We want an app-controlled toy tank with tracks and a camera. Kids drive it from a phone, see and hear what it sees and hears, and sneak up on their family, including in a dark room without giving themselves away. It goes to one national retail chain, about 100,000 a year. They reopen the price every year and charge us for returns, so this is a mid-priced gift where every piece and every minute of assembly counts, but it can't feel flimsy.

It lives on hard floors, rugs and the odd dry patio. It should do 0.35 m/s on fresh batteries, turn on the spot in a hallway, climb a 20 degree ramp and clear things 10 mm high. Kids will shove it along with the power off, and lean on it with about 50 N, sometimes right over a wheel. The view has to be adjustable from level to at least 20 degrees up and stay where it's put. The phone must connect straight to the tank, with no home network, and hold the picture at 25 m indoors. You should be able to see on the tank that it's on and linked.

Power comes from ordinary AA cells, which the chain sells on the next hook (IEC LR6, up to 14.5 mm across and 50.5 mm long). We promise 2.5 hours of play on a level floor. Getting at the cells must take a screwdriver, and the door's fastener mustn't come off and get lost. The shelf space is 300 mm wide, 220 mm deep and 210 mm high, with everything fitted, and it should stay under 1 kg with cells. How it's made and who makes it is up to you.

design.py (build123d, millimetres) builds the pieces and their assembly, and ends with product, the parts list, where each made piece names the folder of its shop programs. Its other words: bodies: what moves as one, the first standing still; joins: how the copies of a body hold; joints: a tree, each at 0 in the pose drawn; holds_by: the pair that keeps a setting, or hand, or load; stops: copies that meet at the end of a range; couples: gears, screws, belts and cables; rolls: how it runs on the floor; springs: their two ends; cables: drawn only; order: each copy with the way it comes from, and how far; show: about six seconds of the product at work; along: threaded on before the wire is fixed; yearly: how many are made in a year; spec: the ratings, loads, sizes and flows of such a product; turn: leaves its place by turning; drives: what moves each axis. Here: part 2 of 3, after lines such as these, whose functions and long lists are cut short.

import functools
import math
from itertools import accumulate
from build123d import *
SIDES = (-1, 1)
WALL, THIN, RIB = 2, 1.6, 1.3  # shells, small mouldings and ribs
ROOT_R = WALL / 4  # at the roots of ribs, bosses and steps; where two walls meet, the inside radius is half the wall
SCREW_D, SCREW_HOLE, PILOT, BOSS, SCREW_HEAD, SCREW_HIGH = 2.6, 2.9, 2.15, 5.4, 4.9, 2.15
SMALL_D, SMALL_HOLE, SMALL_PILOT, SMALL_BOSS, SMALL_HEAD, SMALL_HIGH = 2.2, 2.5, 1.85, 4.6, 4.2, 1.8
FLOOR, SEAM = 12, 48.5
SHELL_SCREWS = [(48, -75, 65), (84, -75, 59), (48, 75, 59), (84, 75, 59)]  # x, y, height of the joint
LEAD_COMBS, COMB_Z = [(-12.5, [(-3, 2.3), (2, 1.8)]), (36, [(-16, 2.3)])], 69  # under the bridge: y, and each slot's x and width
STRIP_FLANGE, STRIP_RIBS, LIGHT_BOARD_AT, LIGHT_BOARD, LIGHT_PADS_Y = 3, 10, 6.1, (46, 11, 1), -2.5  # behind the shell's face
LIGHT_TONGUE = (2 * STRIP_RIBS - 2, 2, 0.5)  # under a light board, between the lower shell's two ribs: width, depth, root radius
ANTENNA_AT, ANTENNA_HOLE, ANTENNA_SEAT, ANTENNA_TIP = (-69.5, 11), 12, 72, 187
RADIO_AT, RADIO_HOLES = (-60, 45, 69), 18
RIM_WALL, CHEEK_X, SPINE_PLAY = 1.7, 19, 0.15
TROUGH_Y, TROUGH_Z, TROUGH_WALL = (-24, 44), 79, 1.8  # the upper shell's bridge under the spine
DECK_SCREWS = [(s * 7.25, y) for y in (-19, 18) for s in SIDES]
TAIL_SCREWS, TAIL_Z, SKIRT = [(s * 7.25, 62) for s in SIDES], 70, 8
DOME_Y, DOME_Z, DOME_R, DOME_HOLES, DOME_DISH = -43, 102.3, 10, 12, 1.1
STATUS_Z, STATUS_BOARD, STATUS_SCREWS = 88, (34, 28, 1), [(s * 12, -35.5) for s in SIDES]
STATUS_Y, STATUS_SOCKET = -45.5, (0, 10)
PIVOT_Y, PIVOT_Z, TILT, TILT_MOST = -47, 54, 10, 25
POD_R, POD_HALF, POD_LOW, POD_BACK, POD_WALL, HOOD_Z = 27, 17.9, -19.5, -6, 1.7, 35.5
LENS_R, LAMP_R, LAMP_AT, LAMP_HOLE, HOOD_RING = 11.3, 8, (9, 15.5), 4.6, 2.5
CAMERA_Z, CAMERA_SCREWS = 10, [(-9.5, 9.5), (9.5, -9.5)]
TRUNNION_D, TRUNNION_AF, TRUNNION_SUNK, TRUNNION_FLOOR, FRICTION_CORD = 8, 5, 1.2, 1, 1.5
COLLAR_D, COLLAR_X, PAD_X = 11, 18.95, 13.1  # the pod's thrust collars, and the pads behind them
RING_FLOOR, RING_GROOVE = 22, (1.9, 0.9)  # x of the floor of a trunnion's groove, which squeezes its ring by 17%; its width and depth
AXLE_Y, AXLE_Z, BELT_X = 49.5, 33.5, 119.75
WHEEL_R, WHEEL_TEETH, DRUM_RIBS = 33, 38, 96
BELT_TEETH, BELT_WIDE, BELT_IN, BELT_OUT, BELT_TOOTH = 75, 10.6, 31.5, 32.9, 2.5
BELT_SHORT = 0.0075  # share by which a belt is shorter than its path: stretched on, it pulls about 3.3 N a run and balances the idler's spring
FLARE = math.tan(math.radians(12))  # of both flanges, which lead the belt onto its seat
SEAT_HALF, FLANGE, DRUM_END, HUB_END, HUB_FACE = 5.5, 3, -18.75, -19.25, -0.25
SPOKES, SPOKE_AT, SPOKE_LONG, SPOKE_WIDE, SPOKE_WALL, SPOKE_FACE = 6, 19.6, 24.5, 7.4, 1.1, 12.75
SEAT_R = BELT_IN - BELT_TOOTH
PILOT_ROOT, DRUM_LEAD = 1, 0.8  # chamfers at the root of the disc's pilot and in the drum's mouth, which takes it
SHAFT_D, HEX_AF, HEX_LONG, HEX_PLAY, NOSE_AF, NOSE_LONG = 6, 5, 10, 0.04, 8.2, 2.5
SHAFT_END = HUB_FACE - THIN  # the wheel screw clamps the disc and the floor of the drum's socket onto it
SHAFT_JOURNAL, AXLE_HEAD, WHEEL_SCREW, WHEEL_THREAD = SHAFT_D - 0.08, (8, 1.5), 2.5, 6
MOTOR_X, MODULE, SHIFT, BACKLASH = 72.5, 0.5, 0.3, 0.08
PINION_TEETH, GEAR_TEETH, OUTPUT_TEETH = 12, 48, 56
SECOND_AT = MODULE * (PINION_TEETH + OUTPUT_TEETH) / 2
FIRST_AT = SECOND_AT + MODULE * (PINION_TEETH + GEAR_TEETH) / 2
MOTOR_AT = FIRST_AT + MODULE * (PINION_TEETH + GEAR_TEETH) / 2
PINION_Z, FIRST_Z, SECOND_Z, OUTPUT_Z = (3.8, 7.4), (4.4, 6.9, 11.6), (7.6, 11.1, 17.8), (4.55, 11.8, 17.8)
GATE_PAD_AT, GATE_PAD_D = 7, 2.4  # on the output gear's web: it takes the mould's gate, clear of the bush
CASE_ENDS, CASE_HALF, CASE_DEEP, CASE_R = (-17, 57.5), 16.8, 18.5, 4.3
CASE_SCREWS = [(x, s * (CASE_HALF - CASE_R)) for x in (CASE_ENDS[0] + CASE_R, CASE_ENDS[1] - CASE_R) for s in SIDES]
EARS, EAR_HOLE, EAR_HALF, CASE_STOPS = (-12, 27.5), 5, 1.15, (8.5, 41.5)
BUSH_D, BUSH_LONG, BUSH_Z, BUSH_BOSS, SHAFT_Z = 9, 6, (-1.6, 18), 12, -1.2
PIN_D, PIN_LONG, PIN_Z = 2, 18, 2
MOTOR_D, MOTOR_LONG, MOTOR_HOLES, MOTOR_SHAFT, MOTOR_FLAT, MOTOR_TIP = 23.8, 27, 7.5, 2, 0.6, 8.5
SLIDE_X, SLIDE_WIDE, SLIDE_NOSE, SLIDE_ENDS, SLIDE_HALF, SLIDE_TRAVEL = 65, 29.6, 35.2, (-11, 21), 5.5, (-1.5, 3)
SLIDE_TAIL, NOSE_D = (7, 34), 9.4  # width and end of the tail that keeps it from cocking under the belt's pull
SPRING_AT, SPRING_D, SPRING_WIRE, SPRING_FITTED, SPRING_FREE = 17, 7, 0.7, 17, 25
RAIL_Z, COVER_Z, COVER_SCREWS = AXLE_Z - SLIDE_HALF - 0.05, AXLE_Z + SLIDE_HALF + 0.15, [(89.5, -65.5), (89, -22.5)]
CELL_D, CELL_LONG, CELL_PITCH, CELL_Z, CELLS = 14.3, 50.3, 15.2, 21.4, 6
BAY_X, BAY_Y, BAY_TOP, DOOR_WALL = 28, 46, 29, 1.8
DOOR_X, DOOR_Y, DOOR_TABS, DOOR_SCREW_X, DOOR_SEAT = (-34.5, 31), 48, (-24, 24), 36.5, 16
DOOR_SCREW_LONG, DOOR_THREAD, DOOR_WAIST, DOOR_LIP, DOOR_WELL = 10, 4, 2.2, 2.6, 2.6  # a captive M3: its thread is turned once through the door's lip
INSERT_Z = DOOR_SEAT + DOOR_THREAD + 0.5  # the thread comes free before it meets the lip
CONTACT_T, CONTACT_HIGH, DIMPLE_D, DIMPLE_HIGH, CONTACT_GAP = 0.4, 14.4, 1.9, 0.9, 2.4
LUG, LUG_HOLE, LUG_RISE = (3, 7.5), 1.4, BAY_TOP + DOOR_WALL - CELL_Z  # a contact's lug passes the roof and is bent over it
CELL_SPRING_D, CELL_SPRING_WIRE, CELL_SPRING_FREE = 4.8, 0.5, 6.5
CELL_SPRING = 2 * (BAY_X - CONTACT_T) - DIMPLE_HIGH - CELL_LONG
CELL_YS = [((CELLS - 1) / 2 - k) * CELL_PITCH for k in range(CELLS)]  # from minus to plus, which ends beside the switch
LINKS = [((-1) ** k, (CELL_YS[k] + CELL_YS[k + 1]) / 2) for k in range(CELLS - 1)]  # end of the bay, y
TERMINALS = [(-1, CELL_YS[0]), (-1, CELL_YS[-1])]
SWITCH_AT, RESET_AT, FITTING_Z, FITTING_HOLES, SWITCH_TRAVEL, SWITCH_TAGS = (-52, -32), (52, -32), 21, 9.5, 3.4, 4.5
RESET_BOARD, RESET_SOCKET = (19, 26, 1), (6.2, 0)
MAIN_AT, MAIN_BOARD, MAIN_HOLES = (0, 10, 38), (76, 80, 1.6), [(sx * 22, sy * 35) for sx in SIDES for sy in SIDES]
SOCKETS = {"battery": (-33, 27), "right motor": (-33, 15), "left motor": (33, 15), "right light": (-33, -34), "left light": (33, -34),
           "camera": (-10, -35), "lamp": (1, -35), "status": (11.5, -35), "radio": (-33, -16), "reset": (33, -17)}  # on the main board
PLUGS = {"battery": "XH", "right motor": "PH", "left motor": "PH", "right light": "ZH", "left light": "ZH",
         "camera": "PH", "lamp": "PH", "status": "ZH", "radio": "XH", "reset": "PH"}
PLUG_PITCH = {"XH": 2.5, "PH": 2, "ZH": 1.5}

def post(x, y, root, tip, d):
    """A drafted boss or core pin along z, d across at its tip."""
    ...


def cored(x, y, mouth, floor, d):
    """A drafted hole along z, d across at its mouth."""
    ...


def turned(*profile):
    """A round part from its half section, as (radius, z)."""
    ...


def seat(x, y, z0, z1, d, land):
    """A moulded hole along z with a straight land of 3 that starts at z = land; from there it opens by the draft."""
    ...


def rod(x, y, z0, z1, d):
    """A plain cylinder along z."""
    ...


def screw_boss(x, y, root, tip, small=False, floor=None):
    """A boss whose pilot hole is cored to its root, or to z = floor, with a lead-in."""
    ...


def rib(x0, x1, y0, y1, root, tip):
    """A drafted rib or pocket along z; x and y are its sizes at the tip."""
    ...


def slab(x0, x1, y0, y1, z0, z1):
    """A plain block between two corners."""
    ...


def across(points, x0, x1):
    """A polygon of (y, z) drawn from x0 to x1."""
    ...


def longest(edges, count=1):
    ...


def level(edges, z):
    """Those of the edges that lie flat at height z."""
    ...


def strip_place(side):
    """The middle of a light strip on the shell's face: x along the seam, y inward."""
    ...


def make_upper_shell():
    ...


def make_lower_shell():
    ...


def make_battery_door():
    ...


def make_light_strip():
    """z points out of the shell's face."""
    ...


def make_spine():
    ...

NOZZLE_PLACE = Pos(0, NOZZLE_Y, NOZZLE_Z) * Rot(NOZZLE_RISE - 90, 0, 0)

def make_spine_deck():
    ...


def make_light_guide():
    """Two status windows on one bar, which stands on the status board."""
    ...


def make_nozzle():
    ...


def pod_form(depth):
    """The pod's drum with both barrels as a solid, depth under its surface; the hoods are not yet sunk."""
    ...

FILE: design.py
def make_pod_front():
    with BuildPart() as pod:
        add(pod_form(0))
        add(pod_form(POD_WALL), mode=Mode.SUBTRACT)
        # Camera bosses and the pads that take the trunnions
        inside = [*(screw_boss(x, y, 30, CAMERA_Z + 1, small=True) for x, y in CAMERA_SCREWS), *(rib(s * PAD_X, s * 19, -2.2, 2.2, 30, -3) for s in SIDES)]
        add([feature & pod_form(POD_WALL / 2) for feature in inside])
        fillet(longest(pod.edges(Select.NEW), 6), ROOT_R)
        for at, radius, hole, deep in (((0, 0), LENS_R, 6.8, 3.8), (LAMP_AT, LAMP_R, LAMP_HOLE, 3)):  # conical hoods
            add([Solid.make_cone(hole, radius - 1.1, deep, Plane((*at, HOOD_Z - deep))), rod(*at, 28, HOOD_Z, 2 * hole)], mode=Mode.SUBTRACT)
        hoods = [Solid.make_cone(radius - 0.2, radius - 0.35, HOOD_RING, Plane((*at, HOOD_Z - HOOD_RING))) for at, radius in (((0, 0), LENS_R), (LAMP_AT, LAMP_R))]
        add(slab(-20, 20, -20, 30, HOOD_Z - HOOD_RING, HOOD_Z + 1).cut(*hoods), mode=Mode.SUBTRACT)  # the step behind their rings
        for side in (Rot(0, 90 * s, 0) for s in SIDES):  # thrust collars with a hexagon socket for the trunnion
            add(side * turned((0, POD_HALF - 1), (COLLAR_D / 2, POD_HALF - 1), (COLLAR_D / 2, COLLAR_X - 0.4), (COLLAR_D / 2 - 0.4, COLLAR_X), (0, COLLAR_X)))
            add(side * rod(0, 0, 0, 20, SMALL_PILOT), mode=Mode.SUBTRACT)
            with BuildSketch(Plane(side).offset(COLLAR_X)):
                RegularPolygon((TRUNNION_AF + HEX_PLAY) / 2, 6, major_radius=False)
            extrude(amount=-TRUNNION_SUNK, taper=0.6, mode=Mode.SUBTRACT)
    return pod.part


def make_pod_back():
    middle, high = (POD_R + POD_LOW - 0.15) / 2, POD_R - POD_LOW + 0.5
    with BuildPart() as back:
        with BuildSketch(Plane.XY.offset(POD_BACK - THIN)):
            with Locations((0, middle)):
                RectangleRounded(2 * POD_HALF, high, 2.6)
        extrude(amount=THIN)
        with BuildSketch(Plane.XY.offset(POD_BACK)):  # pilot rim
            with Locations((0, middle)):
                RectangleRounded(2 * POD_HALF - 3.7, high - 3.8, 1.5)
                RectangleRounded(2 * POD_HALF - 5.9, high - 6, 0.5, mode=Mode.SUBTRACT)
        extrude(amount=1.2)
        for x, y in CAMERA_SCREWS:
            add(post(x, y, POD_BACK - 1, CAMERA_Z, 7.2))
            add([post(x, y, POD_BACK - 2, CAMERA_Z - THIN, 4.7), rod(x, y, 0, CAMERA_Z, SMALL_HOLE)], mode=Mode.SUBTRACT)
        with BuildSketch(Plane.XY.offset(POD_BACK)):  # way of the leads, through which their plugs pass
            SlotOverall(15, 8)
        extrude(amount=-THIN, mode=Mode.SUBTRACT)
    return back.part


def make_trunnion():
    """A cup that is keyed and screwed to the pod, and turns in the spine's cheek; z = 0 is the end of the pod's collar.

    The greased friction ring lies in a groove of its flange, and the screw draws it straight onto the outside of the cheek.
    """
    floor, (wide, deep) = RING_FLOOR - COLLAR_X, RING_GROOVE
    with BuildPart() as pin:
        with BuildSketch(Plane.XZ):
            well, radius = SMALL_HEAD / 2 + 0.3, TRUNNION_D / 2
            groove = [(radius, floor), (radius + wide, floor), (radius + wide, floor - deep), (radius + wide + 1, floor - deep), (radius + wide + 1, floor + 1)]
            Polygon((0, 0), (radius - 0.3, 0), (radius, 0.3), *groove, (well + 0.1, floor + 1), (well, TRUNNION_FLOOR), (0, TRUNNION_FLOOR), align=None)
        revolve()
        with BuildSketch():
            RegularPolygon(TRUNNION_AF / 2, 6, major_radius=False)
        extrude(amount=0.1 - TRUNNION_SUNK, taper=0.6)
        add(rod(0, 0, -TRUNNION_SUNK, TRUNNION_FLOOR, SMALL_HOLE), mode=Mode.SUBTRACT)
    return pin.part


def make_reflector():
    """z = 0 is the back of the lamp's hood."""
    with BuildPart() as cup:
        with BuildSketch(Plane.XZ):
            bore, nose = 2.55, LAMP_HOLE - 0.08
            Polygon((bore, -3), (5.6, -3), (5.6, 0), (nose, 0), (nose, 1.8), (nose - 0.2, 2.2), (3.9, 2.2), (bore, -0.5), align=None)
        revolve()
    return cup.part


# ---------------------------------------------------------------- tracks

def hexagon(af):
    with BuildSketch() as outline:
        RegularPolygon(af / 2, 6, major_radius=False)
    return outline.sketch


FLANGE_LIP = SEAT_HALF + (WHEEL_R - SEAT_R) * FLARE


def make_wheel_drum():
    web, bed, root = -SEAT_HALF - FLANGE, SEAT_R + 0.05, WHEEL_R - 1.7
    with BuildPart() as drum:
        with BuildSketch(Plane.XZ) as profile:
            Polygon((0, HUB_END), (4.85, HUB_END), (5, web), (root - 1.75, web), (root - 1.6, DRUM_END), (root - 0.15, DRUM_END), (root, web), (WHEEL_R, web),
                    (WHEEL_R, -FLANGE_LIP), (bed, -SEAT_HALF), (bed - 0.15, SEAT_HALF), (bed - 1.7 + DRUM_LEAD, SEAT_HALF), (bed - 1.7, SEAT_HALF - DRUM_LEAD),
                    (bed - 1.85, web + 1.8), (5, web + 1.8), (4.9, HUB_FACE - NOSE_LONG), (0, HUB_FACE - NOSE_LONG), align=None)
            corners = [(5, web), (root - 1.75, web), (bed - 1.85, web + 1.8), (5, web + 1.8)]  # of the web
            fillet([profile.vertices().sort_by_distance(corner)[0] for corner in corners], THIN / 2)
        revolve()
        with PolarLocations(0, WHEEL_TEETH, start_angle=180 / WHEEL_TEETH):  # teeth for the belt
            add(rib(bed - 0.5, BELT_IN - 0.06, -0.55, 0.55, -FLANGE_LIP, SEAT_HALF))
        with PolarLocations(0, DRUM_RIBS):
            add(rib(root - 0.5, WHEEL_R - 0.9, -0.5, 0.5, web, DRUM_END))
        with PolarLocations(0, SPOKES):  # stiffeners inside the drum
            add(rib(4.4, root - 1, -0.55, 0.55, web, DRUM_END + 1.5))
        with BuildSketch(Plane.XY.offset(web - 1)):
            with PolarLocations(18, SPOKES, start_angle=180 / SPOKES):
                Circle(6)
        extrude(amount=4, mode=Mode.SUBTRACT)
        # Hexagon nose for the disc, and the shaft's blind hexagon socket, which grips it without draft
        with BuildSketch(Plane.XY.offset(HUB_FACE - NOSE_LONG)):
            add(hexagon(NOSE_AF))
        extrude(amount=NOSE_LONG)
        with BuildSketch(Plane.XY.offset(SHAFT_END)):
            add(hexagon(HEX_AF + HEX_PLAY))
        extrude(amount=-HEX_LONG, mode=Mode.SUBTRACT)
        add([post(0, 0, HUB_END, SHAFT_END - HEX_LONG + 0.3, SHAFT_D + 0.05), rod(0, 0, SHAFT_END, HUB_FACE, WHEEL_SCREW + 0.3),
             Solid.make_cone(SHAFT_D / 2 + 0.7, SHAFT_D / 2, 0.7, Plane.XY.offset(HUB_END))], mode=Mode.SUBTRACT)
    return drum.part


DISC_BACK = [(0, HUB_FACE), (9.5, HUB_FACE), (24.5, 2.9), (26.9, 2.9), (26.95, SEAT_HALF - PILOT_ROOT), (26.95 + PILOT_ROOT, SEAT_HALF),
             (SEAT_R, SEAT_HALF), (WHEEL_R, FLANGE_LIP), (WHEEL_R + 30, FLANGE_LIP)]  # radius, z


def behind_disc():
    """All that lies behind the wheel disc's back."""
    with BuildPart() as behind:
        with BuildSketch(Plane.XZ):
            Polygon(*DISC_BACK[::-1], (0, -30), (DISC_BACK[-1][0], -30), align=None)
        revolve()
    return behind.part


def make_wheel_disc():
    face = SEAT_HALF + FLANGE + 0.2
    with BuildPart() as loop:
        with BuildSketch(Plane.XY.offset(-1)):
            SlotOverall(SPOKE_LONG + 0.3, SPOKE_WIDE + 0.3)
        extrude(amount=SPOKE_FACE + 1, taper=0.6)
        with BuildSketch(Plane.XY.offset(SPOKE_FACE)):
            SlotOverall(SPOKE_LONG - 2 * SPOKE_WALL, SPOKE_WIDE - 2 * SPOKE_WALL)
        extrude(amount=-SPOKE_FACE - 1, taper=0.6, mode=Mode.SUBTRACT)
        fillet(loop.edges().group_by(Axis.Z)[-1], 0.4)
    with BuildPart() as disc:
        with BuildSketch(Plane.XZ):  # dished rim and hub plate
            Polygon((24.5, 2), (WHEEL_R, 2), (WHEEL_R, face - 1), (WHEEL_R - 0.9, face), (29.8, face), (29.5, face - 1), (24.5, 4.4), align=None)
            Polygon((0, -1), (9.5, -1), (9.5, HUB_FACE + WALL), (0, HUB_FACE + WALL), align=None)
        revolve()
        with PolarLocations(SPOKE_AT, SPOKES):
            add(loop.part)
        add(behind_disc(), mode=Mode.SUBTRACT)
        with BuildSketch(Plane.XY.offset(HUB_FACE)):  # socket for the drum's nose
            Circle(6.3)
            add(hexagon(NOSE_AF + 0.2), mode=Mode.SUBTRACT)
        extrude(amount=0.2 - NOSE_LONG)
        add(rod(0, 0, -1, 3, WHEEL_SCREW + 0.3), mode=Mode.SUBTRACT)
    return disc.part


BELT_HALF, BELT_R = AXLE_Y * (1 - BELT_SHORT), BELT_IN * (1 - BELT_SHORT)  # as moulded, and so drawn a few tenths into the wheels


def belt_teeth():
    """Where the belt's teeth stand on its inner face, y outward; the first is on top of the wheel at -x."""
    pitch = 4 * BELT_HALF / (BELT_TEETH - WHEEL_TEETH)
    places = []
    for k in range(BELT_TEETH):
        run, steps = divmod(k, BELT_TEETH / 2)
        wrapped = max(steps - 2 * BELT_HALF / pitch, 0) * 360 / WHEEL_TEETH
        places.append(Rot(0, 0, 180 * run) * Pos(min(steps * pitch - BELT_HALF, BELT_HALF), 0) * Rot(0, 0, -wrapped) * Pos(0, BELT_R))
    return places


def make_belt():
    tread = AXLE_Z - BELT_R
    with BuildPart() as belt:
        with BuildSketch():
            SlotCenterToCenter(2 * BELT_HALF, 2 * BELT_OUT)
            SlotCenterToCenter(2 * BELT_HALF, 2 * BELT_R, mode=Mode.SUBTRACT)
            with Locations(*belt_teeth()):
                Polygon((-0.7, -BELT_TOOTH), (0.7, -BELT_TOOTH), (1.8, 0.2), (0.55, tread), (-0.55, tread), (-1.8, 0.2), align=None)
        extrude(amount=BELT_WIDE / 2, both=True)
    return belt.part


def make_shaft(long, head=False):
    """A cold-headed shaft; z = 0 is its wheel end, which is a tapped hexagon."""
    with BuildPart() as shaft:
        with BuildSketch():
            add(hexagon(HEX_AF))
        extrude(amount=-HEX_LONG)
        add(rod(0, 0, -long, -HEX_LONG, SHAFT_JOURNAL))
        if head:
            add(rod(0, 0, -long, AXLE_HEAD[1] - long, AXLE_HEAD[0]))
        chamfer(shaft.edges().group_by(Axis.Z)[0], 0.3)
        with BuildSketch(Plane.XZ):
            drill = WHEEL_THREAD + 1.5
            Polygon((0, 0), (0, -drill - 0.6), (1.025, -drill), (1.025, -WHEEL_THREAD), (WHEEL_SCREW / 2, -WHEEL_THREAD), (WHEEL_SCREW / 2, 0), align=None)
        revolve(mode=Mode.SUBTRACT)
    return shaft.part


DRIVE_SHAFT_LONG = BELT_X + SHAFT_END - MOTOR_X - SHAFT_Z
IDLER_AXLE_LONG = BELT_X + SHAFT_END - SLIDE_X - 0.4


def make_drive_shaft():
    return make_shaft(DRIVE_SHAFT_LONG)


def make_idler_axle():
    return make_shaft(IDLER_AXLE_LONG, head=True)


def slide_bore():
    """The axle runs in the nose and on its collar."""
    return seat(0, 0, 0, SLIDE_NOSE, SHAFT_JOURNAL + 0.15, SLIDE_NOSE - 3) + rod(0, 0, 0, 2, AXLE_HEAD[0] + 0.15)


def make_idler_slide():
    """Drawn across its bore, so that the faces on the rails and under the cover are flat and parallel."""
    (x0, x1), (tail_wide, tail_end), block = SLIDE_ENDS, SLIDE_TAIL, NOSE_D / 2 + 0.3
    with BuildPart() as slide:
        with BuildSketch(Plane.XZ) as outline:
            Polygon((x0, 0), (tail_end, 0), (tail_end, tail_wide), (x1, tail_wide), (x1, SLIDE_WIDE), (x0, SLIDE_WIDE), align=None)
            fillet(outline.vertices().group_by(Axis.Y)[-1], 2 * ROOT_R)  # they clear the roots of the stops
        extrude(amount=SLIDE_HALF, both=True, taper=0.6)
        for way in SIDES:  # pockets, which leave a web in the middle
            with BuildSketch(Plane.XZ.offset(way * SLIDE_HALF)):
                Polygon((x0 + WALL, WALL), (-block, WALL), (-block, SLIDE_WIDE - WALL), (x0 + WALL, SLIDE_WIDE - WALL), align=None)
                Polygon((block, WALL), (tail_end - WALL, WALL), (tail_end - WALL, tail_wide - WALL), (x1 - WALL, tail_wide - WALL),
                        (x1 - WALL, SLIDE_WIDE - WALL), (block, SLIDE_WIDE - WALL), align=None)
            extrude(amount=way * (WALL / 2 - SLIDE_HALF), taper=0.6, mode=Mode.SUBTRACT)
        add(rod(0, 0, SLIDE_WIDE - 1, SLIDE_NOSE, NOSE_D))
        with Locations((x1 - 0.5, 0, SPRING_AT)):  # spigot for the spring
            add(Rot(0, 90, 0) * turned((0, 0), (2.6, 0), (2.6, 1), (2.1, 2.4), (0, 2.4)))
        add(slide_bore(), mode=Mode.SUBTRACT)
    return slide.part


def make_slide_cover():
    """Flat, so that it serves the other side turned over; drawn where the left one lies."""
    x0, x1, y0, y1 = SLIDE_X - 1.6, SLIDE_X + SLIDE_WIDE, COVER_SCREWS[0][1] - 3.5, -10
    with BuildPart() as cover:
        with BuildSketch():
            with Locations(((x0 + x1) / 2, (y0 + y1) / 2)):
                RectangleRounded(x1 - x0, y1 - y0, 2)
            with Locations(*COVER_SCREWS):
                Circle(SCREW_HOLE / 2, mode=Mode.SUBTRACT)
            with Locations((SLIDE_X + SPRING_AT, -AXLE_Y + 10)):  # for grease
                SlotOverall(12, 4, rotation=90, mode=Mode.SUBTRACT)
        extrude(amount=WALL / 2, both=True)
    return cover.part


def make_coil(outer, wire, long):
    with BuildPart() as coil:
        with BuildSketch():
            Circle(outer / 2)
            Circle(outer / 2 - wire, mode=Mode.SUBTRACT)
        extrude(amount=long)
    return coil.part


def make_idler_spring():
    return make_coil(SPRING_D, SPRING_WIRE, SPRING_FITTED)


# ---------------------------------------------------------------- gearbox

def gear_outline(teeth):
    """Involute teeth of 20 degrees. A wheel has a tooth on the x axis and a pinion a gap, so that they mesh along it."""
    shift, start = (SHIFT, 0.5) if teeth == PINION_TEETH else (-SHIFT, 0)
    pressure, pitch = math.radians(20), MODULE * teeth / 2
    base, root, tip = pitch * math.cos(pressure), pitch + MODULE * (shift - 1.25), pitch + MODULE * (shift + 1)
    involute = lambda angle: math.tan(angle) - angle
    half_at_base = (MODULE * (math.pi / 2 + 2 * shift * math.tan(pressure)) - BACKLASH / 2) / (2 * pitch) + involute(pressure)
    flank = [(r, half_at_base - involute(math.acos(min(base / r, 1)))) for r in (root + (tip - root) * k / 4 for k in range(5))]
    at = lambda k, r, angle: Vector(r, 0).rotate(Axis.Z, (k + start) * 360 / teeth + math.degrees(angle))
    edges = []
    for k in range(teeth):
        up, down = [at(k, r, -a) for r, a in flank], [at(k, r, a) for r, a in flank[::-1]]
        edges += [Edge.make_spline(up), Edge.make_line(up[-1], down[0]), Edge.make_spline(down), Edge.make_line(down[-1], at(k + 1, root, -flank[0][1]))]
    return Face(Wire(edges))


def make_motor_pinion():
    with BuildPart() as pinion:
        extrude(gear_outline(PINION_TEETH), amount=PINION_Z[1] - PINION_Z[0])
        with BuildSketch():  # tight on the motor's shaft and its flat
            Circle(MOTOR_SHAFT / 2 - 0.01)
            split(bisect_by=Plane.YZ.offset(MOTOR_FLAT), keep=Keep.BOTTOM)
        extrude(amount=5, mode=Mode.SUBTRACT)
    return pinion.part


def make_compound_gear(levels):
    wheel, top = levels[1] - levels[0], levels[2] - levels[0]
    with BuildPart() as gear:
        extrude(gear_outline(GEAR_TEETH), amount=wheel)
        with BuildSketch(Plane.XY.offset(wheel)):
            Circle(9.8)
            Circle(4.2, mode=Mode.SUBTRACT)
        extrude(amount=THIN - wheel, taper=3, mode=Mode.SUBTRACT)
        extrude(Pos(0, 0, wheel) * gear_outline(PINION_TEETH), amount=top - wheel)
        add(seat(0, 0, 0, top, PIN_D + 0.15, top / 2 - 1.5), mode=Mode.SUBTRACT)
    return gear.part


def make_first_gear():
    return make_compound_gear(FIRST_Z)


def make_second_gear():
    return make_compound_gear(SECOND_Z)


def make_output_gear():
    hub, low, top = OUTPUT_Z
    with BuildPart() as gear:
        extrude(gear_outline(OUTPUT_TEETH), amount=top - low)
        for face, way in ((0, 1), (top - low, -1)):
            with BuildSketch(Plane.XY.offset(face)):
                Circle(11.4)
                Circle(4.6, mode=Mode.SUBTRACT)
            extrude(amount=way * 2, mode=Mode.SUBTRACT)
        add([post(0, 0, 0, hub - low, 8.6), post(GATE_PAD_AT, 0, 3, top - low, GATE_PAD_D)])
        add(seat(0, 0, hub - low, top - low, SHAFT_JOURNAL - 0.09, -1.5), mode=Mode.SUBTRACT)
    return gear.part


def case_outline(less):
    with BuildSketch() as outline:
        with Locations((sum(CASE_ENDS) / 2, 0)):
            RectangleRounded(CASE_ENDS[1] - CASE_ENDS[0] - 2 * less, 2 * (CASE_HALF - less), CASE_R - less)
    return outline.sketch


def make_gear_case():
    with BuildPart() as case:
        extrude(Pos(0, 0, CASE_DEEP) * case_outline(0), amount=-CASE_DEEP, taper=0.6)
        extrude(Pos(0, 0, CASE_DEEP) * case_outline(THIN), amount=THIN - CASE_DEEP, taper=0.6, mode=Mode.SUBTRACT)
        fillet(level(case.edges(), THIN), THIN / 2)
        add([post(x, y, 1, CASE_DEEP, 5.8) for x, y in CASE_SCREWS])
        add([post(0, 0, 0, BUSH_Z[0] - 1.4, BUSH_BOSS), post(0, 0, 1, BUSH_Z[0] + BUSH_LONG - 0.2, BUSH_BOSS),
             post(FIRST_AT, 0, 1, FIRST_Z[0] - 0.15, 4.4), post(SECOND_AT, 0, 1, SECOND_Z[0] - 0.15, 4.4)])
        fillet(case.edges(Select.NEW), ROOT_R)
        for x in EARS:  # slotted ears with gussets
            add(rib(x - 4.4, x + 4.4, 0.05 - EAR_HALF, EAR_HALF - 0.05, 0, -EAR_HOLE - 4))
            gusset = across([(-5, 0), (-EAR_HALF, -EAR_HOLE - 4), (EAR_HALF, -EAR_HOLE - 4), (5, 0)], x - 5, x + 5)
            add([gusset & rib(x + s * 3.4, x + s * 4.4, -6, 6, 0, -EAR_HOLE - 4) for s in SIDES])
            add(rib(x - 1.4, x + 1.4, -2, 2, -EAR_HOLE - 5, 1.4 - EAR_HOLE), mode=Mode.SUBTRACT)
        add([seat(0, 0, BUSH_Z[0], 6, BUSH_D - 0.08, BUSH_Z[0]), *(seat(x, 0, PIN_Z - 0.1, 9, PIN_D + 0.02, PIN_Z - 0.1) for x in (FIRST_AT, SECOND_AT)),
             rod(MOTOR_AT, 0, -1, 3, 6.3), *(rod(MOTOR_AT, s * MOTOR_HOLES, -1, 3, 2.2) for s in SIDES),
             *(cored(x, y, end, CASE_DEEP / 2, d) for x, y in CASE_SCREWS for end, d in ((CASE_DEEP, SMALL_PILOT), (-0.5, 3)))], mode=Mode.SUBTRACT)
    return case.part


def make_gear_lid():
    """z = 0 is the case's rim."""
    bush, pin_end = BUSH_Z[1] - CASE_DEEP, PIN_Z + PIN_LONG + 0.1 - CASE_DEEP
    with BuildPart() as lid:
        extrude(case_outline(0), amount=THIN)
        add([slab(5, CASE_ENDS[1] - 12, s * (CASE_HALF - THIN - 0.1), s * (CASE_HALF - THIN - 1.3), -1.5, 0) for s in SIDES])  # pilots
        add([slab(CASE_ENDS[1] - THIN - 0.1, CASE_ENDS[1] - THIN - 1.3, -7, 7, -1.5, 0), slab(CASE_ENDS[0] + THIN + 0.1, CASE_ENDS[0] + THIN + 1.3, -7, 7, -0.4, 0)])
        add([post(0, 0, THIN, bush + BUSH_LONG + 3, BUSH_BOSS), *(post(x, 0, THIN, pin_end + 1.3, 4.6) for x in (FIRST_AT, SECOND_AT)),
             post(FIRST_AT, 0, 0, FIRST_Z[2] + 0.15 - CASE_DEEP, 4.4), post(SECOND_AT, 0, 0, SECOND_Z[2] + 0.15 - CASE_DEEP, 4.4)])
        add(post(MOTOR_AT, 0, 0, MOTOR_TIP + 0.4 - CASE_DEEP, 2.8))  # keeps the pinion on its shaft
        add([seat(0, 0, -1, bush + BUSH_LONG, BUSH_D - 0.08, bush + BUSH_LONG - 3), Solid.make_cone(SHAFT_D / 2 + 0.3, SHAFT_D / 2 + 0.7, 10),
             *(seat(x, 0, -9, pin_end, PIN_D + 0.02, pin_end - 3) for x in (FIRST_AT, SECOND_AT)),
             *(rod(x, y, -1, 3, SMALL_HOLE) for x, y in CASE_SCREWS)], mode=Mode.SUBTRACT)
    return lid.part


def make_bush():
    with BuildPart() as bush:
        with BuildSketch(Plane.XZ):  # the chamfers end in flats, which spare the punches
            inner, outer = SHAFT_D / 2, BUSH_D / 2
            end = [(inner, 0), (outer - 0.55, 0), (outer - 0.2, 0.25), (outer, 0.25)]
            Polygon(*end, *((r, BUSH_LONG - z) for r, z in end[::-1]), align=None)
        revolve()
    return bush.part


# ---------------------------------------------------------------- contacts and boards

LUG_FLAT = LUG[1] - (LUG_RISE - CONTACT_HIGH / 2) - 1.5 * CONTACT_T * math.pi / 2  # what lies over the roof, beyond the bend

def make_contact(wide, dimples, hole=False, bent=True):
    """A stamped plate whose dimples meet a cell's plus cap or centre a spring; y is up. Its lug is bent after fitting."""
    t, end = CONTACT_T, CONTACT_HIGH / 2 + LUG[1]
    with BuildPart() as tip:
        with BuildSketch():
            with Locations((0, end)):
                RectangleRounded(LUG[0], 2 * LUG_FLAT, 1, align=(Align.CENTER, Align.MAX))
            split(bisect_by=Plane.XZ.offset(LUG_FLAT - end), keep=Keep.BOTTOM)
            if hole:
                with Locations((0, end - LUG[0] / 2)):
                    Circle(LUG_HOLE / 2, mode=Mode.SUBTRACT)
        extrude(amount=t, dir=(0, 0, 1))
    with BuildPart() as plate:
        with BuildSketch():
            RectangleRounded(wide, CONTACT_HIGH, 1)
            Rectangle(LUG[0], LUG_RISE if bent else end - LUG_FLAT, align=(Align.CENTER, Align.MIN))
        extrude(amount=t)
        if bent:
            hinge = Axis((0, LUG_RISE, -t), (-1, 0, 0))
            revolve(plate.faces().sort_by(Axis.Y)[-1], hinge, 90)
            add((Pos(0, LUG_RISE + LUG_FLAT - end) * tip.part).rotate(hinge, 90))
        else:
            add(tip.part)
        for x in dimples:
            dimple = Solid.make_cone(DIMPLE_D / 2 + DIMPLE_HIGH, DIMPLE_D / 2, DIMPLE_HIGH, Plane((x, 0, 0)))
            add(Pos(0, 0, t) * dimple)
            add(dimple, mode=Mode.SUBTRACT)
    return plate.part


def make_cell_link(bent=True):
    return make_contact(2 * CELL_PITCH - CONTACT_GAP, (-CELL_PITCH / 2, CELL_PITCH / 2), bent=bent)


def make_cell_terminal(bent=True):
    return make_contact(CELL_PITCH - CONTACT_GAP, (0,), hole=True, bent=bent)


def make_cell_spring():
    return make_coil(CELL_SPRING_D, CELL_SPRING_WIRE, CELL_SPRING)


def make_board(size, holes=(), hole=0.0):
    with BuildPart() as board:
        with BuildSketch():
            RectangleRounded(size[0], size[1], 1)
            if holes:
                with Locations(*holes):
                    Circle(hole / 2, mode=Mode.SUBTRACT)
        extrude(amount=size[2])
    return board.part


STATUS_HOLES = [(x, y - STATUS_Y) for x, y in STATUS_SCREWS]
RESET_HOLES = [(0, s * FITTING_HOLES) for s in SIDES]


def make_main_board():
    return make_board(MAIN_BOARD, MAIN_HOLES, SCREW_HOLE)


def make_light_board():
    """Its tongue keeps it from sliding along its slots."""
    (long, high, thick), (wide, deep, root) = LIGHT_BOARD, LIGHT_TONGUE
    with BuildPart() as board:
        with BuildSketch() as outline:
            RectangleRounded(long, high, 1)
            with Locations((0, -high / 2)):
                RectangleRounded(wide, 2 * deep, 1)
            fillet([outline.vertices().sort_by_distance((s * wide / 2, -high / 2))[0] for s in SIDES], root)
        extrude(amount=thick)
    return board.part


def make_status_board():
    return make_board(STATUS_BOARD, STATUS_HOLES, SMALL_HOLE)


def make_reset_board():
    return make_board(RESET_BOARD, RESET_HOLES, SMALL_HOLE)


# ---------------------------------------------------------------- bought parts

def make_screw(d, long, head, high, pointed=True):
    """A pan head screw with a cross recess."""
    tip = [(0.1 * d, -long), (d / 2, 0.8 * d - long)] if pointed else [(0.38 * d, -long), (d / 2, 0.12 * d - long)]
    with BuildPart() as screw:
        add(turned((0, -long), *tip, (d / 2, 0), (head / 2, 0), (head / 2, high), (0, high)))
        fillet(screw.edges().group_by(Axis.Z)[-1], 0.5 * high)
        with BuildSketch(Plane.XY.offset(high)):
            Rectangle(0.55 * head, 0.13 * head)
            Rectangle(0.13 * head, 0.55 * head)
        extrude(amount=-0.55 * high, mode=Mode.SUBTRACT)
    return screw.part


def make_door_screw():
    waist = rod(0, 0, DOOR_THREAD - DOOR_SCREW_LONG, 0, 4) - rod(0, 0, DOOR_THREAD - DOOR_SCREW_LONG, 0, DOOR_WAIST)
    with BuildPart() as screw:
        add(make_screw(3, DOOR_SCREW_LONG, 5.6, 2.4, False))
        add(waist, mode=Mode.SUBTRACT)
    return screw.part


def make_motor_can():
    radius, bore = MOTOR_D / 2, MOTOR_SHAFT / 2 + 0.03
    with BuildPart() as can:
        add(turned((bore, -MOTOR_LONG - 2), (5, -MOTOR_LONG - 2), (5, -MOTOR_LONG), (radius, -MOTOR_LONG), (radius, -0.8), (radius - 0.8, 0), (3.1, 0), (3.1, 1.6),
                   (bore, 1.6), (bore, -3.5), (8.2, -3.5), (8.2, -23), (bore, -23)))
        add([slab(-1, 1, s * 8, s * 8.5, -MOTOR_LONG - 3.5, -MOTOR_LONG) for s in SIDES])  # solder tags
        add([rod(0, s * MOTOR_HOLES, -3, 0, 2) for s in SIDES], mode=Mode.SUBTRACT)
    return can.part


def make_motor_rotor():
    with BuildPart() as rotor:
        add([rod(0, 0, -17, -5, 15.6), rod(0, 0, -22.8, -3.7, 4.5)])
        with PolarLocations(7, 3):
            add(rod(0, 0, -17, -5, 4), mode=Mode.SUBTRACT)
        add(rod(0, 0, -MOTOR_LONG - 1.8, MOTOR_TIP, MOTOR_SHAFT))
        add(slab(MOTOR_FLAT, 2, -2, 2, PINION_Z[0], MOTOR_TIP), mode=Mode.SUBTRACT)
    return rotor.part


def make_capacitor():
    with BuildPart() as capacitor:
        add([rod(0, 0, -1, 1, 5), slab(-0.25, 0.25, -8, 8, -0.25, 0.25)])
    return capacitor.part


def make_camera_module():
    with BuildPart() as camera:
        add([slab(-12.5, 12.5, -12.5, 12.5, 0, 1), slab(-6.5, 6.5, -6.5, 6.5, 1, 8), slab(-4, 4, -1.6, 1.6, -4, 0)])  # board, holder and socket
        add(turned((0, 8), (6, 8), (6, 18), (6.6, 18), (6.6, 22.3), (6.2, 22.7), (3.9, 22.7), (3, 21.8), (3, 21.46), (3.4, 21.22), (3.4, 20.5), (0, 20.5)))  # M12 x 0.5 lens
        add([rod(x, y, 0, 1, SMALL_HOLE) for x, y in CAMERA_SCREWS], mode=Mode.SUBTRACT)
    return camera.part


def make_lens_glass():
    with BuildPart() as glass:
        with BuildSketch(Plane.XZ):
            with BuildLine():
                Polyline((0, 1.7), (0, 0), (3.4, 0), (3.4, 0.7))
                RadiusArc((3.4, 0.7), (0, 1.7), -6.3)
            make_face()
        revolve()
    return glass.part


def make_lamp():
    with BuildPart() as lamp:
        add([rod(0, 0, 0, 1, 5.8), rod(0, 0, 1, 6.1, 5), slab(-1.5, 1.5, -0.25, 0.25, -4, 0)])
        with Locations((0, 0, 6.1)):
            Sphere(2.5)
    return lamp.part


def make_antenna():
    """z = 0 is its lower end, which holds the RP-SMA plug's 1/4-36 thread."""
    long = ANTENNA_TIP - ANTENNA_SEAT - 2
    with BuildPart() as antenna:
        with BuildSketch(Plane.XZ):
            with BuildLine():
                Polyline((5, 50), (5, 0), (3.175, 0), (3.175, 6.5), (0, 6.5), (0, long))
                RadiusArc((0, long), (2.7, long - 2.7), 2.7)
                Polyline((2.7, long - 2.7), (2.9, long - 10.6), (2.6, long - 11), (2.9, long - 11.4), (3.1, 88))
                Spline((3.1, 88), (4, 69), (5, 50), tangents=[(0.02, -1), (0, -1)])
            make_face()
        revolve()
    return antenna.part


def make_antenna_socket():
    with BuildPart() as socket:
        extrude(hexagon(8), amount=2)
        add([rod(0, 0, -6, 8, 6.35), rod(0, 0, -10, -6, 2.6)])
    return socket.part


def make_socket_nut():
    with BuildPart() as nut:
        extrude(hexagon(8), amount=1.8)
        Hole(3.175)
    return nut.part


def make_radio():
    """Its parts hang under the board."""
    with BuildPart() as radio:
        add([slab(-21.5, 21.5, -10, 10, -1, 0), slab(-8, 8, -7, 7, -3.4, -1), slab(10.5, 14, -4, 4, -5, -1), rod(-12, -6, -2.4, -1, 2.2)])
        add([rod(s * RADIO_HOLES, 0, -1, 0, SMALL_HOLE) for s in SIDES], mode=Mode.SUBTRACT)
    return radio.part


def make_switch_case():
    with BuildPart() as case:
        add([slab(-3.7, 3.7, -12, 12, 0, 0.6), slab(-3.5, 3.5, -6.6, 6.6, 0, 7), *(slab(-1, 1, s * SWITCH_TAGS - 0.25, s * SWITCH_TAGS + 0.25, 7, 10.5) for s in SIDES)])
        reach = 1.8 + SWITCH_TRAVEL / 2
        add([slab(-1.9, 1.9, -reach, reach, 0, 1), slab(-2.6, 2.6, -reach - 2, reach + 2, 0.6, 4), *(rod(0, s * FITTING_HOLES, 0, 1, SMALL_HOLE) for s in SIDES)], mode=Mode.SUBTRACT)
    return case.part


def make_switch_slider():
    with BuildPart() as slider:
        add([slab(-1.8, 1.8, -1.8, 1.8, FLOOR + 0.5 - FITTING_Z, 1), slab(-2.5, 2.5, -3.6, 3.6, 0.7, 3.9)])
    return slider.part


def make_cell():
    radius = CELL_D / 2
    return turned((0, 0), (radius - 0.4, 0), (radius, 0.5), (radius, CELL_LONG - 1.7), (radius - 0.4, CELL_LONG - 1.2), (2.55, CELL_LONG - 1.2), (2.55, CELL_LONG), (0, CELL_LONG))


def make_friction_ring():
    with BuildPart() as ring:
        Torus((TRUNNION_D + FRICTION_CORD) / 2, FRICTION_CORD / 2)
    return ring.part


# ---------------------------------------------------------------- places

def axial(x, y, z, side, toward):
    """A frame whose z points outward along an axle, and whose x lies along y * toward."""
    return Location(Plane((side * x, y, z), x_dir=(0, toward, 0), z_dir=(side, 0, 0)))


def gearbox(side):
    return axial(MOTOR_X, AXLE_Y, AXLE_Z, side, -1)


def slide(side):
    return axial(SLIDE_X, -AXLE_Y, AXLE_Z, side, 1)


def track(side):
    return axial(BELT_X, 0, AXLE_Z, side, side)


def wheel(side, end):
    """end 1: the driven rear wheel. The two wheels of a track stand half a tooth apart."""
    return track(side) * Pos(side * end * AXLE_Y, 0) * Rot(0, 0, 90 - (5 if side * end < 0 else 5.5) * 360 / WHEEL_TEETH)


def contact(end, y):
    return axial(-BAY_X, y, CELL_Z, -end, -end)


DOWN = Rot(180, 0, 0)
WHEELS = [(side, end) for end in (1, -1) for side in SIDES]
POD = Pos(0, PIVOT_Y, PIVOT_Z) * Rot(90 - TILT, 0, 0)
LAMP = POD * Pos(*LAMP_AT, HOOD_Z - 3.2 * POD_WALL)
CELL_ENDS = [((-1) ** k, y) for k, y in enumerate(CELL_YS)]  # the end of the bay at which each cell's plus lies

if __name__ == "__main__":
    screw, long_screw = (make_screw(SCREW_D, long, SCREW_HEAD, SCREW_HIGH) for long in (8, 10))
    small_screw, case_screw = (make_screw(SMALL_D, long, SMALL_HEAD, SMALL_HIGH) for long in (6.5, 9.5))
    wheel_screw, motor_screw = make_screw(WHEEL_SCREW, 8, 5, 2.1, False), make_screw(2, 4, 4, 1.6, False)
    drum, disc, belt, strip, light_board = make_wheel_drum(), make_wheel_disc(), make_belt(), make_light_strip(), make_light_board()
    gear_case, gear_lid, bush, pinion = make_gear_case(), make_gear_lid(), make_bush(), make_motor_pinion()
    first_gear, second_gear, output_gear, drive_shaft = make_first_gear(), make_second_gear(), make_output_gear(), make_drive_shaft()
    can, rotor, capacitor = make_motor_can(), make_motor_rotor(), make_capacitor()
    pin = turned((0, 0), (0.8, 0), (PIN_D / 2, 0.2), (PIN_D / 2, PIN_LONG - 0.2), (0.8, PIN_LONG), (0, PIN_LONG))
    idler_slide, idler_axle, idler_spring, cover = make_idler_slide(), make_idler_axle(), make_idler_spring(), make_slide_cover()
    cell, link, terminal, cell_spring = make_cell(), make_cell_link(), make_cell_terminal(), make_cell_spring()
    trunnion, friction_ring = make_trunnion(), make_friction_ring()
    assembly = Compound(children=[
        Location() * make_lower_shell(),  # Lower shell-1
        Location() * make_upper_shell(),  # Upper shell-1
        *[Pos(s * x, y, z - WALL) * DOWN * screw for s in SIDES for x, y, z in SHELL_SCREWS],  # Screw
        *[strip_place(s) * Rot(90, 0, 0) * strip for s in SIDES],  # Light strip
        *[strip_place(s) * Pos(0, LIGHT_BOARD_AT + LIGHT_BOARD[2]) * Rot(90, 0, 0) * light_board for s in SIDES],  # Light board
        Location() * make_spine(),  # Spine-1
        Location() * make_spine_deck(),  # Spine deck-1
        *[Pos(x, y, TROUGH_Z - WALL) * DOWN * long_screw for x, y in DECK_SCREWS],  # Deck screw
        NOZZLE_PLACE * make_nozzle(),  # Nozzle-1
        NOZZLE_PLACE * Pos(0, 0, -WALL) * DOWN * screw,  # Screw-9
        Location() * make_light_guide(),  # Light guide-1
        Pos(0, STATUS_Y, STATUS_Z) * make_status_board(),  # Status board-1
        Pos(0, DOME_Y, STATUS_Z + STATUS_BOARD[2]) * turned((0, 0), (4, 0), (4, 6.5), (1.5, 6.5), (1.5, 5.5), (0, 5.5)),  # Microphone-1
        *[Pos(x, y, STATUS_Z) * DOWN * small_screw for x, y in STATUS_SCREWS],  # Small screw
        POD * make_pod_front(),  # Pod front-1
        POD * make_pod_back(),  # Pod back-1
        POD * Pos(0, 0, CAMERA_Z) * make_camera_module(),  # Camera module-1
        POD * Pos(0, 0, CAMERA_Z + 20.5) * make_lens_glass(),  # Lens glass-1
        LAMP * make_reflector(),  # Reflector-1
        LAMP * Pos(0, 0, -4) * make_lamp(),  # Infrared lamp-1
        *[POD * Pos(x, y, CAMERA_Z - THIN) * DOWN * case_screw for x, y in CAMERA_SCREWS],  # Case screw
        *[POD * Rot(0, 90 * s, 0) * Pos(0, 0, COLLAR_X) * trunnion for s in SIDES],  # Trunnion
        *[axial(COLLAR_X + TRUNNION_FLOOR, PIVOT_Y, PIVOT_Z, s, 1) * small_screw for s in SIDES],  # Trunnion screw
        *[axial((CHEEK_X + RIM_WALL + 0.05 + RING_FLOOR) / 2, PIVOT_Y, PIVOT_Z, s, 1) * friction_ring for s in SIDES],  # Friction ring
        Pos(*ANTENNA_AT, ANTENNA_SEAT + 2) * make_antenna(),  # Antenna-1
        Pos(*ANTENNA_AT, ANTENNA_SEAT) * make_antenna_socket(),  # Antenna socket-1
        Pos(*ANTENNA_AT, ANTENNA_SEAT - WALL - 1.8) * make_socket_nut(),  # Socket nut-1
        Pos(*RADIO_AT) * make_radio(),  # Radio module-1
        *[Pos(*RADIO_AT) * Pos(s * RADIO_HOLES, 0, -1) * DOWN * small_screw for s in SIDES],  # Small screw
        *[wheel(*w) * drum for w in WHEELS],  # Wheel drum
        *[wheel(*w) * disc for w in WHEELS],  # Wheel disc
        *[wheel(*w) * Pos(0, 0, HUB_FACE + WALL) * wheel_screw for w in WHEELS],  # Wheel screw
        *[track(s) * belt for s in SIDES],  # Belt
        *[wheel(s, 1) * Pos(0, 0, SHAFT_END) * drive_shaft for s in SIDES],  # Drive shaft
        *[gearbox(s) * gear_case for s in SIDES],  # Gear case
        *[gearbox(s) * Pos(0, 0, CASE_DEEP) * gear_lid for s in SIDES],  # Gear lid
        *[gearbox(s) * Pos(x, y, CASE_DEEP + THIN) * case_screw for s in SIDES for x, y in CASE_SCREWS],  # Case screw
        *[gearbox(s) * Pos(0, 0, z) * bush for s in SIDES for z in BUSH_Z],  # Bush
        *[gearbox(s) * Pos(x, 0, PIN_Z) * pin for s in SIDES for x in (FIRST_AT, SECOND_AT)],  # Gear pin
        *[gearbox(s) * Pos(0, 0, OUTPUT_Z[1]) * output_gear for s in SIDES],  # Output gear
        *[gearbox(s) * Pos(SECOND_AT, 0, SECOND_Z[0]) * second_gear for s in SIDES],  # Second gear
        *[gearbox(s) * Pos(FIRST_AT, 0, FIRST_Z[0]) * first_gear for s in SIDES],  # First gear
        *[gearbox(s) * Pos(MOTOR_AT, 0, PINION_Z[0]) * pinion for s in SIDES],  # Motor pinion
        *[gearbox(s) * Pos(MOTOR_AT, 0, 0) * can for s in SIDES],  # Motor can
        *[gearbox(s) * Pos(MOTOR_AT, 0, 0) * rotor for s in SIDES],  # Motor rotor
        *[gearbox(s) * Pos(MOTOR_AT, 0, -MOTOR_LONG - 3.1) * capacitor for s in SIDES],  # Motor capacitor
        *[gearbox(s) * Pos(MOTOR_AT, k * MOTOR_HOLES, THIN) * motor_screw for s in SIDES for k in SIDES],  # Motor screw
        *[Pos(s * (MOTOR_X - EAR_HOLE), AXLE_Y - x, AXLE_Z + EAR_HALF) * screw for s in SIDES for x in EARS],  # Screw
        *[slide(s) * idler_slide for s in SIDES],  # Idler slide
        *[wheel(s, -1) * Pos(0, 0, SHAFT_END) * idler_axle for s in SIDES],  # Idler axle
        *[slide(s) * Pos(SLIDE_ENDS[1], 0, SPRING_AT) * Rot(0, 90, 0) * idler_spring for s in SIDES],  # Idler spring
        *[Pos(0, 0, COVER_Z + WALL / 2) * Rot(0, 90 - 90 * s, 0) * cover for s in SIDES],  # Slide cover
        *[Pos(s * x, y, COVER_Z + WALL) * screw for s in SIDES for x, y in COVER_SCREWS],  # Screw
        Pos(*MAIN_AT) * make_main_board(),  # Main board-1
        *[Pos(*MAIN_AT) * Pos(x, y, MAIN_BOARD[2]) * screw for x, y in MAIN_HOLES],  # Screw
        *[Pos(x, y, TAIL_Z) * DOWN * screw for x, y in TAIL_SCREWS],  # Screw
        Pos(*SWITCH_AT, FITTING_Z) * make_switch_case(),  # Switch case-1
        Pos(*SWITCH_AT, FITTING_Z) * Pos(0, -SWITCH_TRAVEL / 2) * make_switch_slider(),  # Switch slider-1
        *[Pos(*SWITCH_AT, FITTING_Z + 0.6) * Pos(x, y) * small_screw for x, y in RESET_HOLES],  # Small screw
        Pos(*RESET_AT, FITTING_Z) * make_reset_board(),  # Reset board-1
        *[Pos(*RESET_AT, FITTING_Z + RESET_BOARD[2]) * Pos(x, y) * small_screw for x, y in RESET_HOLES],  # Small screw
        *[contact(end, y) * link for end, y in LINKS],  # Cell link
        *[contact(end, y) * terminal for end, y in TERMINALS],  # Cell terminal
        *[contact(-end, y) * Pos(0, 0, CONTACT_T) * cell_spring for end, y in CELL_ENDS],  # Cell spring
        *[contact(-end, y) * Pos(0, 0, CONTACT_T + CELL_SPRING) * cell for end, y in CELL_ENDS],  # Cell
        Pos(0, 0, FLOOR) * make_battery_door(),  # Battery door-1
        Pos(DOOR_SCREW_X, 0, INSERT_Z) * DOWN * turned((1.5, 0), (1.5, -4), (2, -4), (2, 0)),  # Door insert-1
        Pos(DOOR_SCREW_X, 0, FLOOR + DOOR_WELL) * DOWN * make_door_screw(),  # Door screw-1
    ])


# ---------------------------------------------------------------- product

def copies(name, first, last=None):
    return [f"{name}-{k}" for k in range(first, (last or first) + 1)]


def point(place, x=0.0, y=0.0, z=0.0):
    return [round(v, 3) for v in (place * Pos(x, y, z)).position]


def way(place, x=0.0, y=0.0, z=1.0):
    return [round(v, 4) for v in (place * Pos(x, y, z)).position - place.position]


def put(names, come_from, travel=40):
    return {"put": [names] if isinstance(names, str) else names, "from": come_from, "travel": travel}


def made(folder, material, finish, **more):
    return {"folder": folder, "material": material, "finish": finish, **more}


def socket(name):
    """A lead's last points: down into its keyed socket on the main board."""
    x, y = (MAIN_AT[k] + SOCKETS[name][k] for k in (0, 1))
    return [["hull", [x, y, MAIN_AT[2] + 13], [0, 0, -1]], ["hull", [x, y, MAIN_AT[2] + MAIN_BOARD[2]], [0, 0, -1]]]


def comb(k, slot, heading):
    """A lead's point in a slot of one of the combs."""
    y, slots = LEAD_COMBS[k]
    return ["hull", [slots[slot][0], y, COMB_Z], [0, heading, 0]]


def shifted(through, step, share=1.0):
    return [[body, [round(p + share * s, 3) for p, s in zip(at, step)], heading] for body, at, heading in through]


def lead(d, colour, *through):
    return {"d": d, "finish": f"{colour} plastic", "through": list(through)}


def cores(colours, name, start, row, through, beside, every=1):
    """Wires of 0.9 side by side from the pins at start to every pin, or every second, of a socket; row and beside are the steps from one wire to the next."""
    pitch = every * PLUG_PITCH[PLUGS[name]]
    pins = [0, -pitch, 0] if abs(SOCKETS[name][0]) > 30 else [pitch, 0, 0]
    places = [k - (len(colours) - 1) / 2 for k in range(len(colours))]
    return [lead(0.9, colour, *shifted([start], row, k), *shifted(through, beside, k), *shifted(socket(name), pins, k)) for colour, k in zip(colours, places)]


UP, BELOW, REAR = [0, 0, 1], [0, 0, -1], [0, 1, 0]
WHITE, BLACK = "#f4f4f2 plastic", "#141416 plastic"
TRACKS = [("right", -1, 1), ("left", 1, 2)]  # name, side, number of the copies
MOTOR = "DC motor RC-260 9 V 9000 rpm, 2.2 mNm at 0.35 A, stall 9 mNm at 1.3 A"
SWITCH = "slide switch SPST 30 V 3 A"
CAMERA = "USB camera module 0.3 MP 5 V 0.4 W with M12 lens"
ANTENNA_SOCKET = "RP-SMA bulkhead socket with coax lead"
MESHES = [("second gear", "drive", "Second gear", "Output gear", OUTPUT_TEETH), ("first gear", "second gear", "First gear", "Second gear", GEAR_TEETH),
          ("rotor", "first gear", "Motor pinion", "First gear", GEAR_TEETH)]


def gearbox_steps(side, n):
    out, inward = [side, 0, 0], [-side, 0, 0]
    return [{"group": f"output {n}", "steps": [{"put": [f"Drive shaft-{n}"]}, put(f"Output gear-{n}", inward)]},
            {"group": f"lid {n}", "steps": [{"put": [f"Gear lid-{n}"]}, put(f"Bush-{2 * n}", inward)]},
            {"group": f"gearbox {n}", "steps": [
                {"put": [f"Gear case-{n}"]}, put([f"Bush-{2 * n - 1}", *copies("Gear pin", 2 * n - 1, 2 * n)], out),
                put([f"Motor can-{n}", f"Motor rotor-{n}"], inward), put(f"Motor capacitor-{n}", inward), put(copies("Motor screw", 2 * n - 1, 2 * n), out),
                put(f"Motor pinion-{n}", out), put(f"First gear-{n}", out), put(f"Second gear-{n}", out), put(f"@output {n}", out), put(f"@lid {n}", out, 50),
                put(copies("Case screw", 4 * n - 1, 4 * n + 2), out)]},
            {"group": f"idler {n}", "steps": [{"put": [f"Idler slide-{n}"]}, put(f"Idler axle-{n}", inward, 60), put(f"Idler spring-{n}", REAR)]}]


def track_steps(side, n):
    out = [side, 0, 0]
    return [put([f"Wheel drum-{n}", f"Wheel drum-{n + 2}"], out), put(f"Belt-{n}", out),
            put([f"Wheel disc-{n}", f"Wheel disc-{n + 2}"], out), put([f"Wheel screw-{n}", f"Wheel screw-{n + 2}"], out)]


SPRING_PLATES = ["Cell terminal-1", *copies("Cell link", 1, CELLS - 1)]
LUG_Z = CELL_Z + LUG_RISE + 1.5 * CONTACT_T
LUG_X = LUG[0] / 2 - LUG_FLAT - CONTACT_T - BAY_X
TAG_X = MOTOR_X - MOTOR_LONG - 3.5

product = {
    "name": "App-controlled camera tank",
    "yearly": 100000,
    "pieces": {
        "Lower shell": made("lower_shell", "ABS", WHITE),
        "Upper shell": made("upper_shell", "ABS", WHITE),
        "Battery door": made("battery_door", "ABS", WHITE),
        "Light strip": made("light_strip", "PC", "#e8600e plastic"),
        "Spine": made("spine", "ABS", BLACK),
        "Spine deck": made("spine_deck", "ABS", BLACK),
        "Light guide": made("light_guide", "PC", "clear"),
        "Nozzle": made("nozzle", "ABS", "chrome"),
        "Pod front": made("pod_front", "ABS", BLACK),
        "Pod back": made("pod_back", "ABS", BLACK),
        "Trunnion": made("trunnion", "acetal (POM)", BLACK),
        "Reflector": made("reflector", "ABS", "chrome"),
        "Wheel drum": made("wheel_drum", "ABS", BLACK),
        "Wheel disc": made("wheel_disc", "ABS", BLACK),
        "Belt": made("belt", "TPU", "black rubber"),
        "Drive shaft": made("drive_shaft", "cold-heading steel C10C", "nickel steel", threads=[{"male": False, "d": WHEEL_SCREW, "pitch": 0.45, "from": [0, 0, 0], "to": [0, 0, -WHEEL_THREAD]}]),
        "Idler axle": made("idler_axle", "cold-heading steel C10C", "nickel steel", threads=[{"male": False, "d": WHEEL_SCREW, "pitch": 0.45, "from": [0, 0, 0], "to": [0, 0, -WHEEL_THREAD]}]),
        "Idler slide": made("idler_slide", "acetal (POM)", BLACK),
        "Idler spring": made("idler_spring", "stainless steel 304", "stainless steel"),
        "Slide cover": made("slide_cover", "ABS", WHITE),
        "Gear case": made("gear_case", "ABS", BLACK),
        "Gear lid": made("gear_lid", "ABS", BLACK),
        "Bush": made("bush", "sintered bronze", "bronze"),
        "Output gear": made("output_gear", "acetal (POM)", "white plastic"),
        "Second gear": made("second_gear", "acetal (POM)", "white plastic"),
        "First gear": made("first_gear", "PA6", "#e9e2c8 plastic"),
        "Motor pinion": made("motor_pinion", "acetal (POM)", "white plastic"),
        "Cell link": made("cell_link", "steel DC01", "nickel steel", set=True),
        "Cell terminal": made("cell_terminal", "steel DC01", "nickel steel", set=True),
        "Cell spring": made("cell_spring", "spring steel", "nickel steel"),
        "Main board": made("main_board", "FR4", "green plastic"),
        "Light board": made("light_board", "FR4", "green plastic"),
        "Status board": made("status_board", "FR4", "green plastic"),
        "Reset board": made("reset_board", "FR4", "green plastic"),
        "Motor can": {"bought": MOTOR, "finish": "zinc steel", "material": "steel", "grams": 20,
                      "threads": [{"male": False, "d": 2, "pitch": 0.4, "from": [0, s * MOTOR_HOLES, 0], "to": [0, s * MOTOR_HOLES, -3]} for s in SIDES]},
        "Motor rotor": {"bought": MOTOR, "finish": "steel", "material": "steel", "grams": 9},
        "Motor capacitor": {"bought": "ceramic disc capacitor 100 nF 50 V", "finish": "#c98a3a plastic", "grams": 0.2},
        "Camera module": {"bought": CAMERA, "finish": BLACK, "grams": 7},
        "Lens glass": {"bought": CAMERA, "finish": "clear", "material": "glass", "grams": 0.1},
        "Infrared lamp": {"bought": "infrared LED 5 mm 940 nm 1.3 V 0.065 W", "finish": "clear", "grams": 0.3},
        "Microphone": {"bought": "electret microphone 6 mm in a rubber boot", "finish": "black rubber", "grams": 0.5},
        "Radio module": {"bought": "USB Wi-Fi module 802.11 b/g 3.3 V 0.7 W", "finish": "#1c4f8a plastic", "grams": 5},
        "Antenna": {"bought": "2.4 GHz rubber antenna 2 dBi, RP-SMA", "finish": "#1d1d20 plastic", "grams": 9,
                    "threads": [{"male": False, "d": 6.35, "pitch": 0.706, "from": [0, 0, 0], "to": [0, 0, 6.5]}]},
        "Antenna socket": {"bought": ANTENNA_SOCKET, "finish": "brass", "material": "brass", "grams": 3,
                           "threads": [{"male": True, "d": 6.35, "pitch": 0.706, "from": [0, 0, a], "to": [0, 0, b]} for a, b in ((2, 8), (0, -6))]},
        "Socket nut": {"bought": "SMA panel nut 1/4-36, serrated", "finish": "brass", "material": "brass", "grams": 0.4,
                       "threads": [{"male": False, "d": 6.35, "pitch": 0.706, "from": [0, 0, 0], "to": [0, 0, 1.8]}]},
        "Switch case": {"bought": SWITCH, "finish": "#3a2a20 plastic", "grams": 2},
        "Switch slider": {"bought": SWITCH, "finish": BLACK, "grams": 0.3},
        "Cell": {"bought": "CELL AA", "grams": 23},
        "Friction ring": {"bought": "ORING 8x1.5"},
        "Gear pin": {"bought": "ISO2338 2x18"},
        "Screw": {"bought": "TAPPING 2.6x8"},
        "Deck screw": {"bought": "TAPPING 2.6x10"},
        "Small screw": {"bought": "TAPPING 2.2x6.5"},
        "Trunnion screw": {"bought": "TAPPING 2.2x6.5"},
        "Case screw": {"bought": "TAPPING 2.2x9.5"},
        "Wheel screw": {"bought": "ISO7045 M2.5x8 with locking patch"},
        "Motor screw": {"bought": "ISO7045 M2x4 with locking patch"},
        "Door screw": {"bought": "captive pan head screw M3 x 10, waisted to 2.2", "finish": "zinc steel", "material": "steel", "grams": 0.7,
                       "threads": [{"male": True, "d": 3, "pitch": 0.5, "from": [0, 0, DOOR_THREAD - DOOR_SCREW_LONG], "to": [0, 0, -DOOR_SCREW_LONG]}]},
        "Door insert": {"bought": "INSERT M3x4"},
    },
    "bodies": {
        "hull": ["Lower shell-1"],
        "camera pod": ["Pod front-1", "Pod back-1", "Camera module-1", "Lens glass-1", "Reflector-1", "Infrared lamp-1", *copies("Case screw", 1, 2),
                       *copies("Trunnion", 1, 2), *copies("Trunnion screw", 1, 2), *copies("Friction ring", 1, 2)],
        "switch slider": ["Switch slider-1"],
        **{f"{name} {body}": [f"{piece}-{n}" for piece in own] + [f"Wheel {piece}-{n + later}" for piece in ("drum", "disc", "screw") for later in wheels]
           for name, _, n in TRACKS for body, own, wheels in (
               ("drive wheel", ["Drive shaft", "Output gear"], [0]), ("second gear", ["Second gear"], []), ("first gear", ["First gear"], []),
               ("rotor", ["Motor rotor", "Motor pinion"], []), ("slide", ["Idler slide"], []), ("idler wheel", ["Idler axle"], [2]))},
    },
    "joins": [
        # The output gear sits on a knurl. The pinion is keyed by a flat and shut in by the lid, and each bush is shut in by the output gear.
        *([f"{a}-{n}", f"{b}-{n}", how] for n in (1, 2) for a, b, how in (
            ("Output gear", "Drive shaft", "press"), ("Motor pinion", "Motor rotor", "press"), ("Motor capacitor", "Motor can", "solder"))),
        *([f"Bush-{2 * n - k}", f"{half}-{n}", "press"] for n in (1, 2) for k, half in ((1, "Gear case"), (0, "Gear lid"))),
        ["Reflector-1", "Pod front-1", "glue"], ["Infrared lamp-1", "Reflector-1", "glue"], ["Microphone-1", "Status board-1", "solder"],
        ["Door insert-1", "Lower shell-1", "press"],  # it is knurled and melted in
        *([f"Cell spring-{k + 1}", plate, "solder"] for k, plate in enumerate(SPRING_PLATES)),
    ],
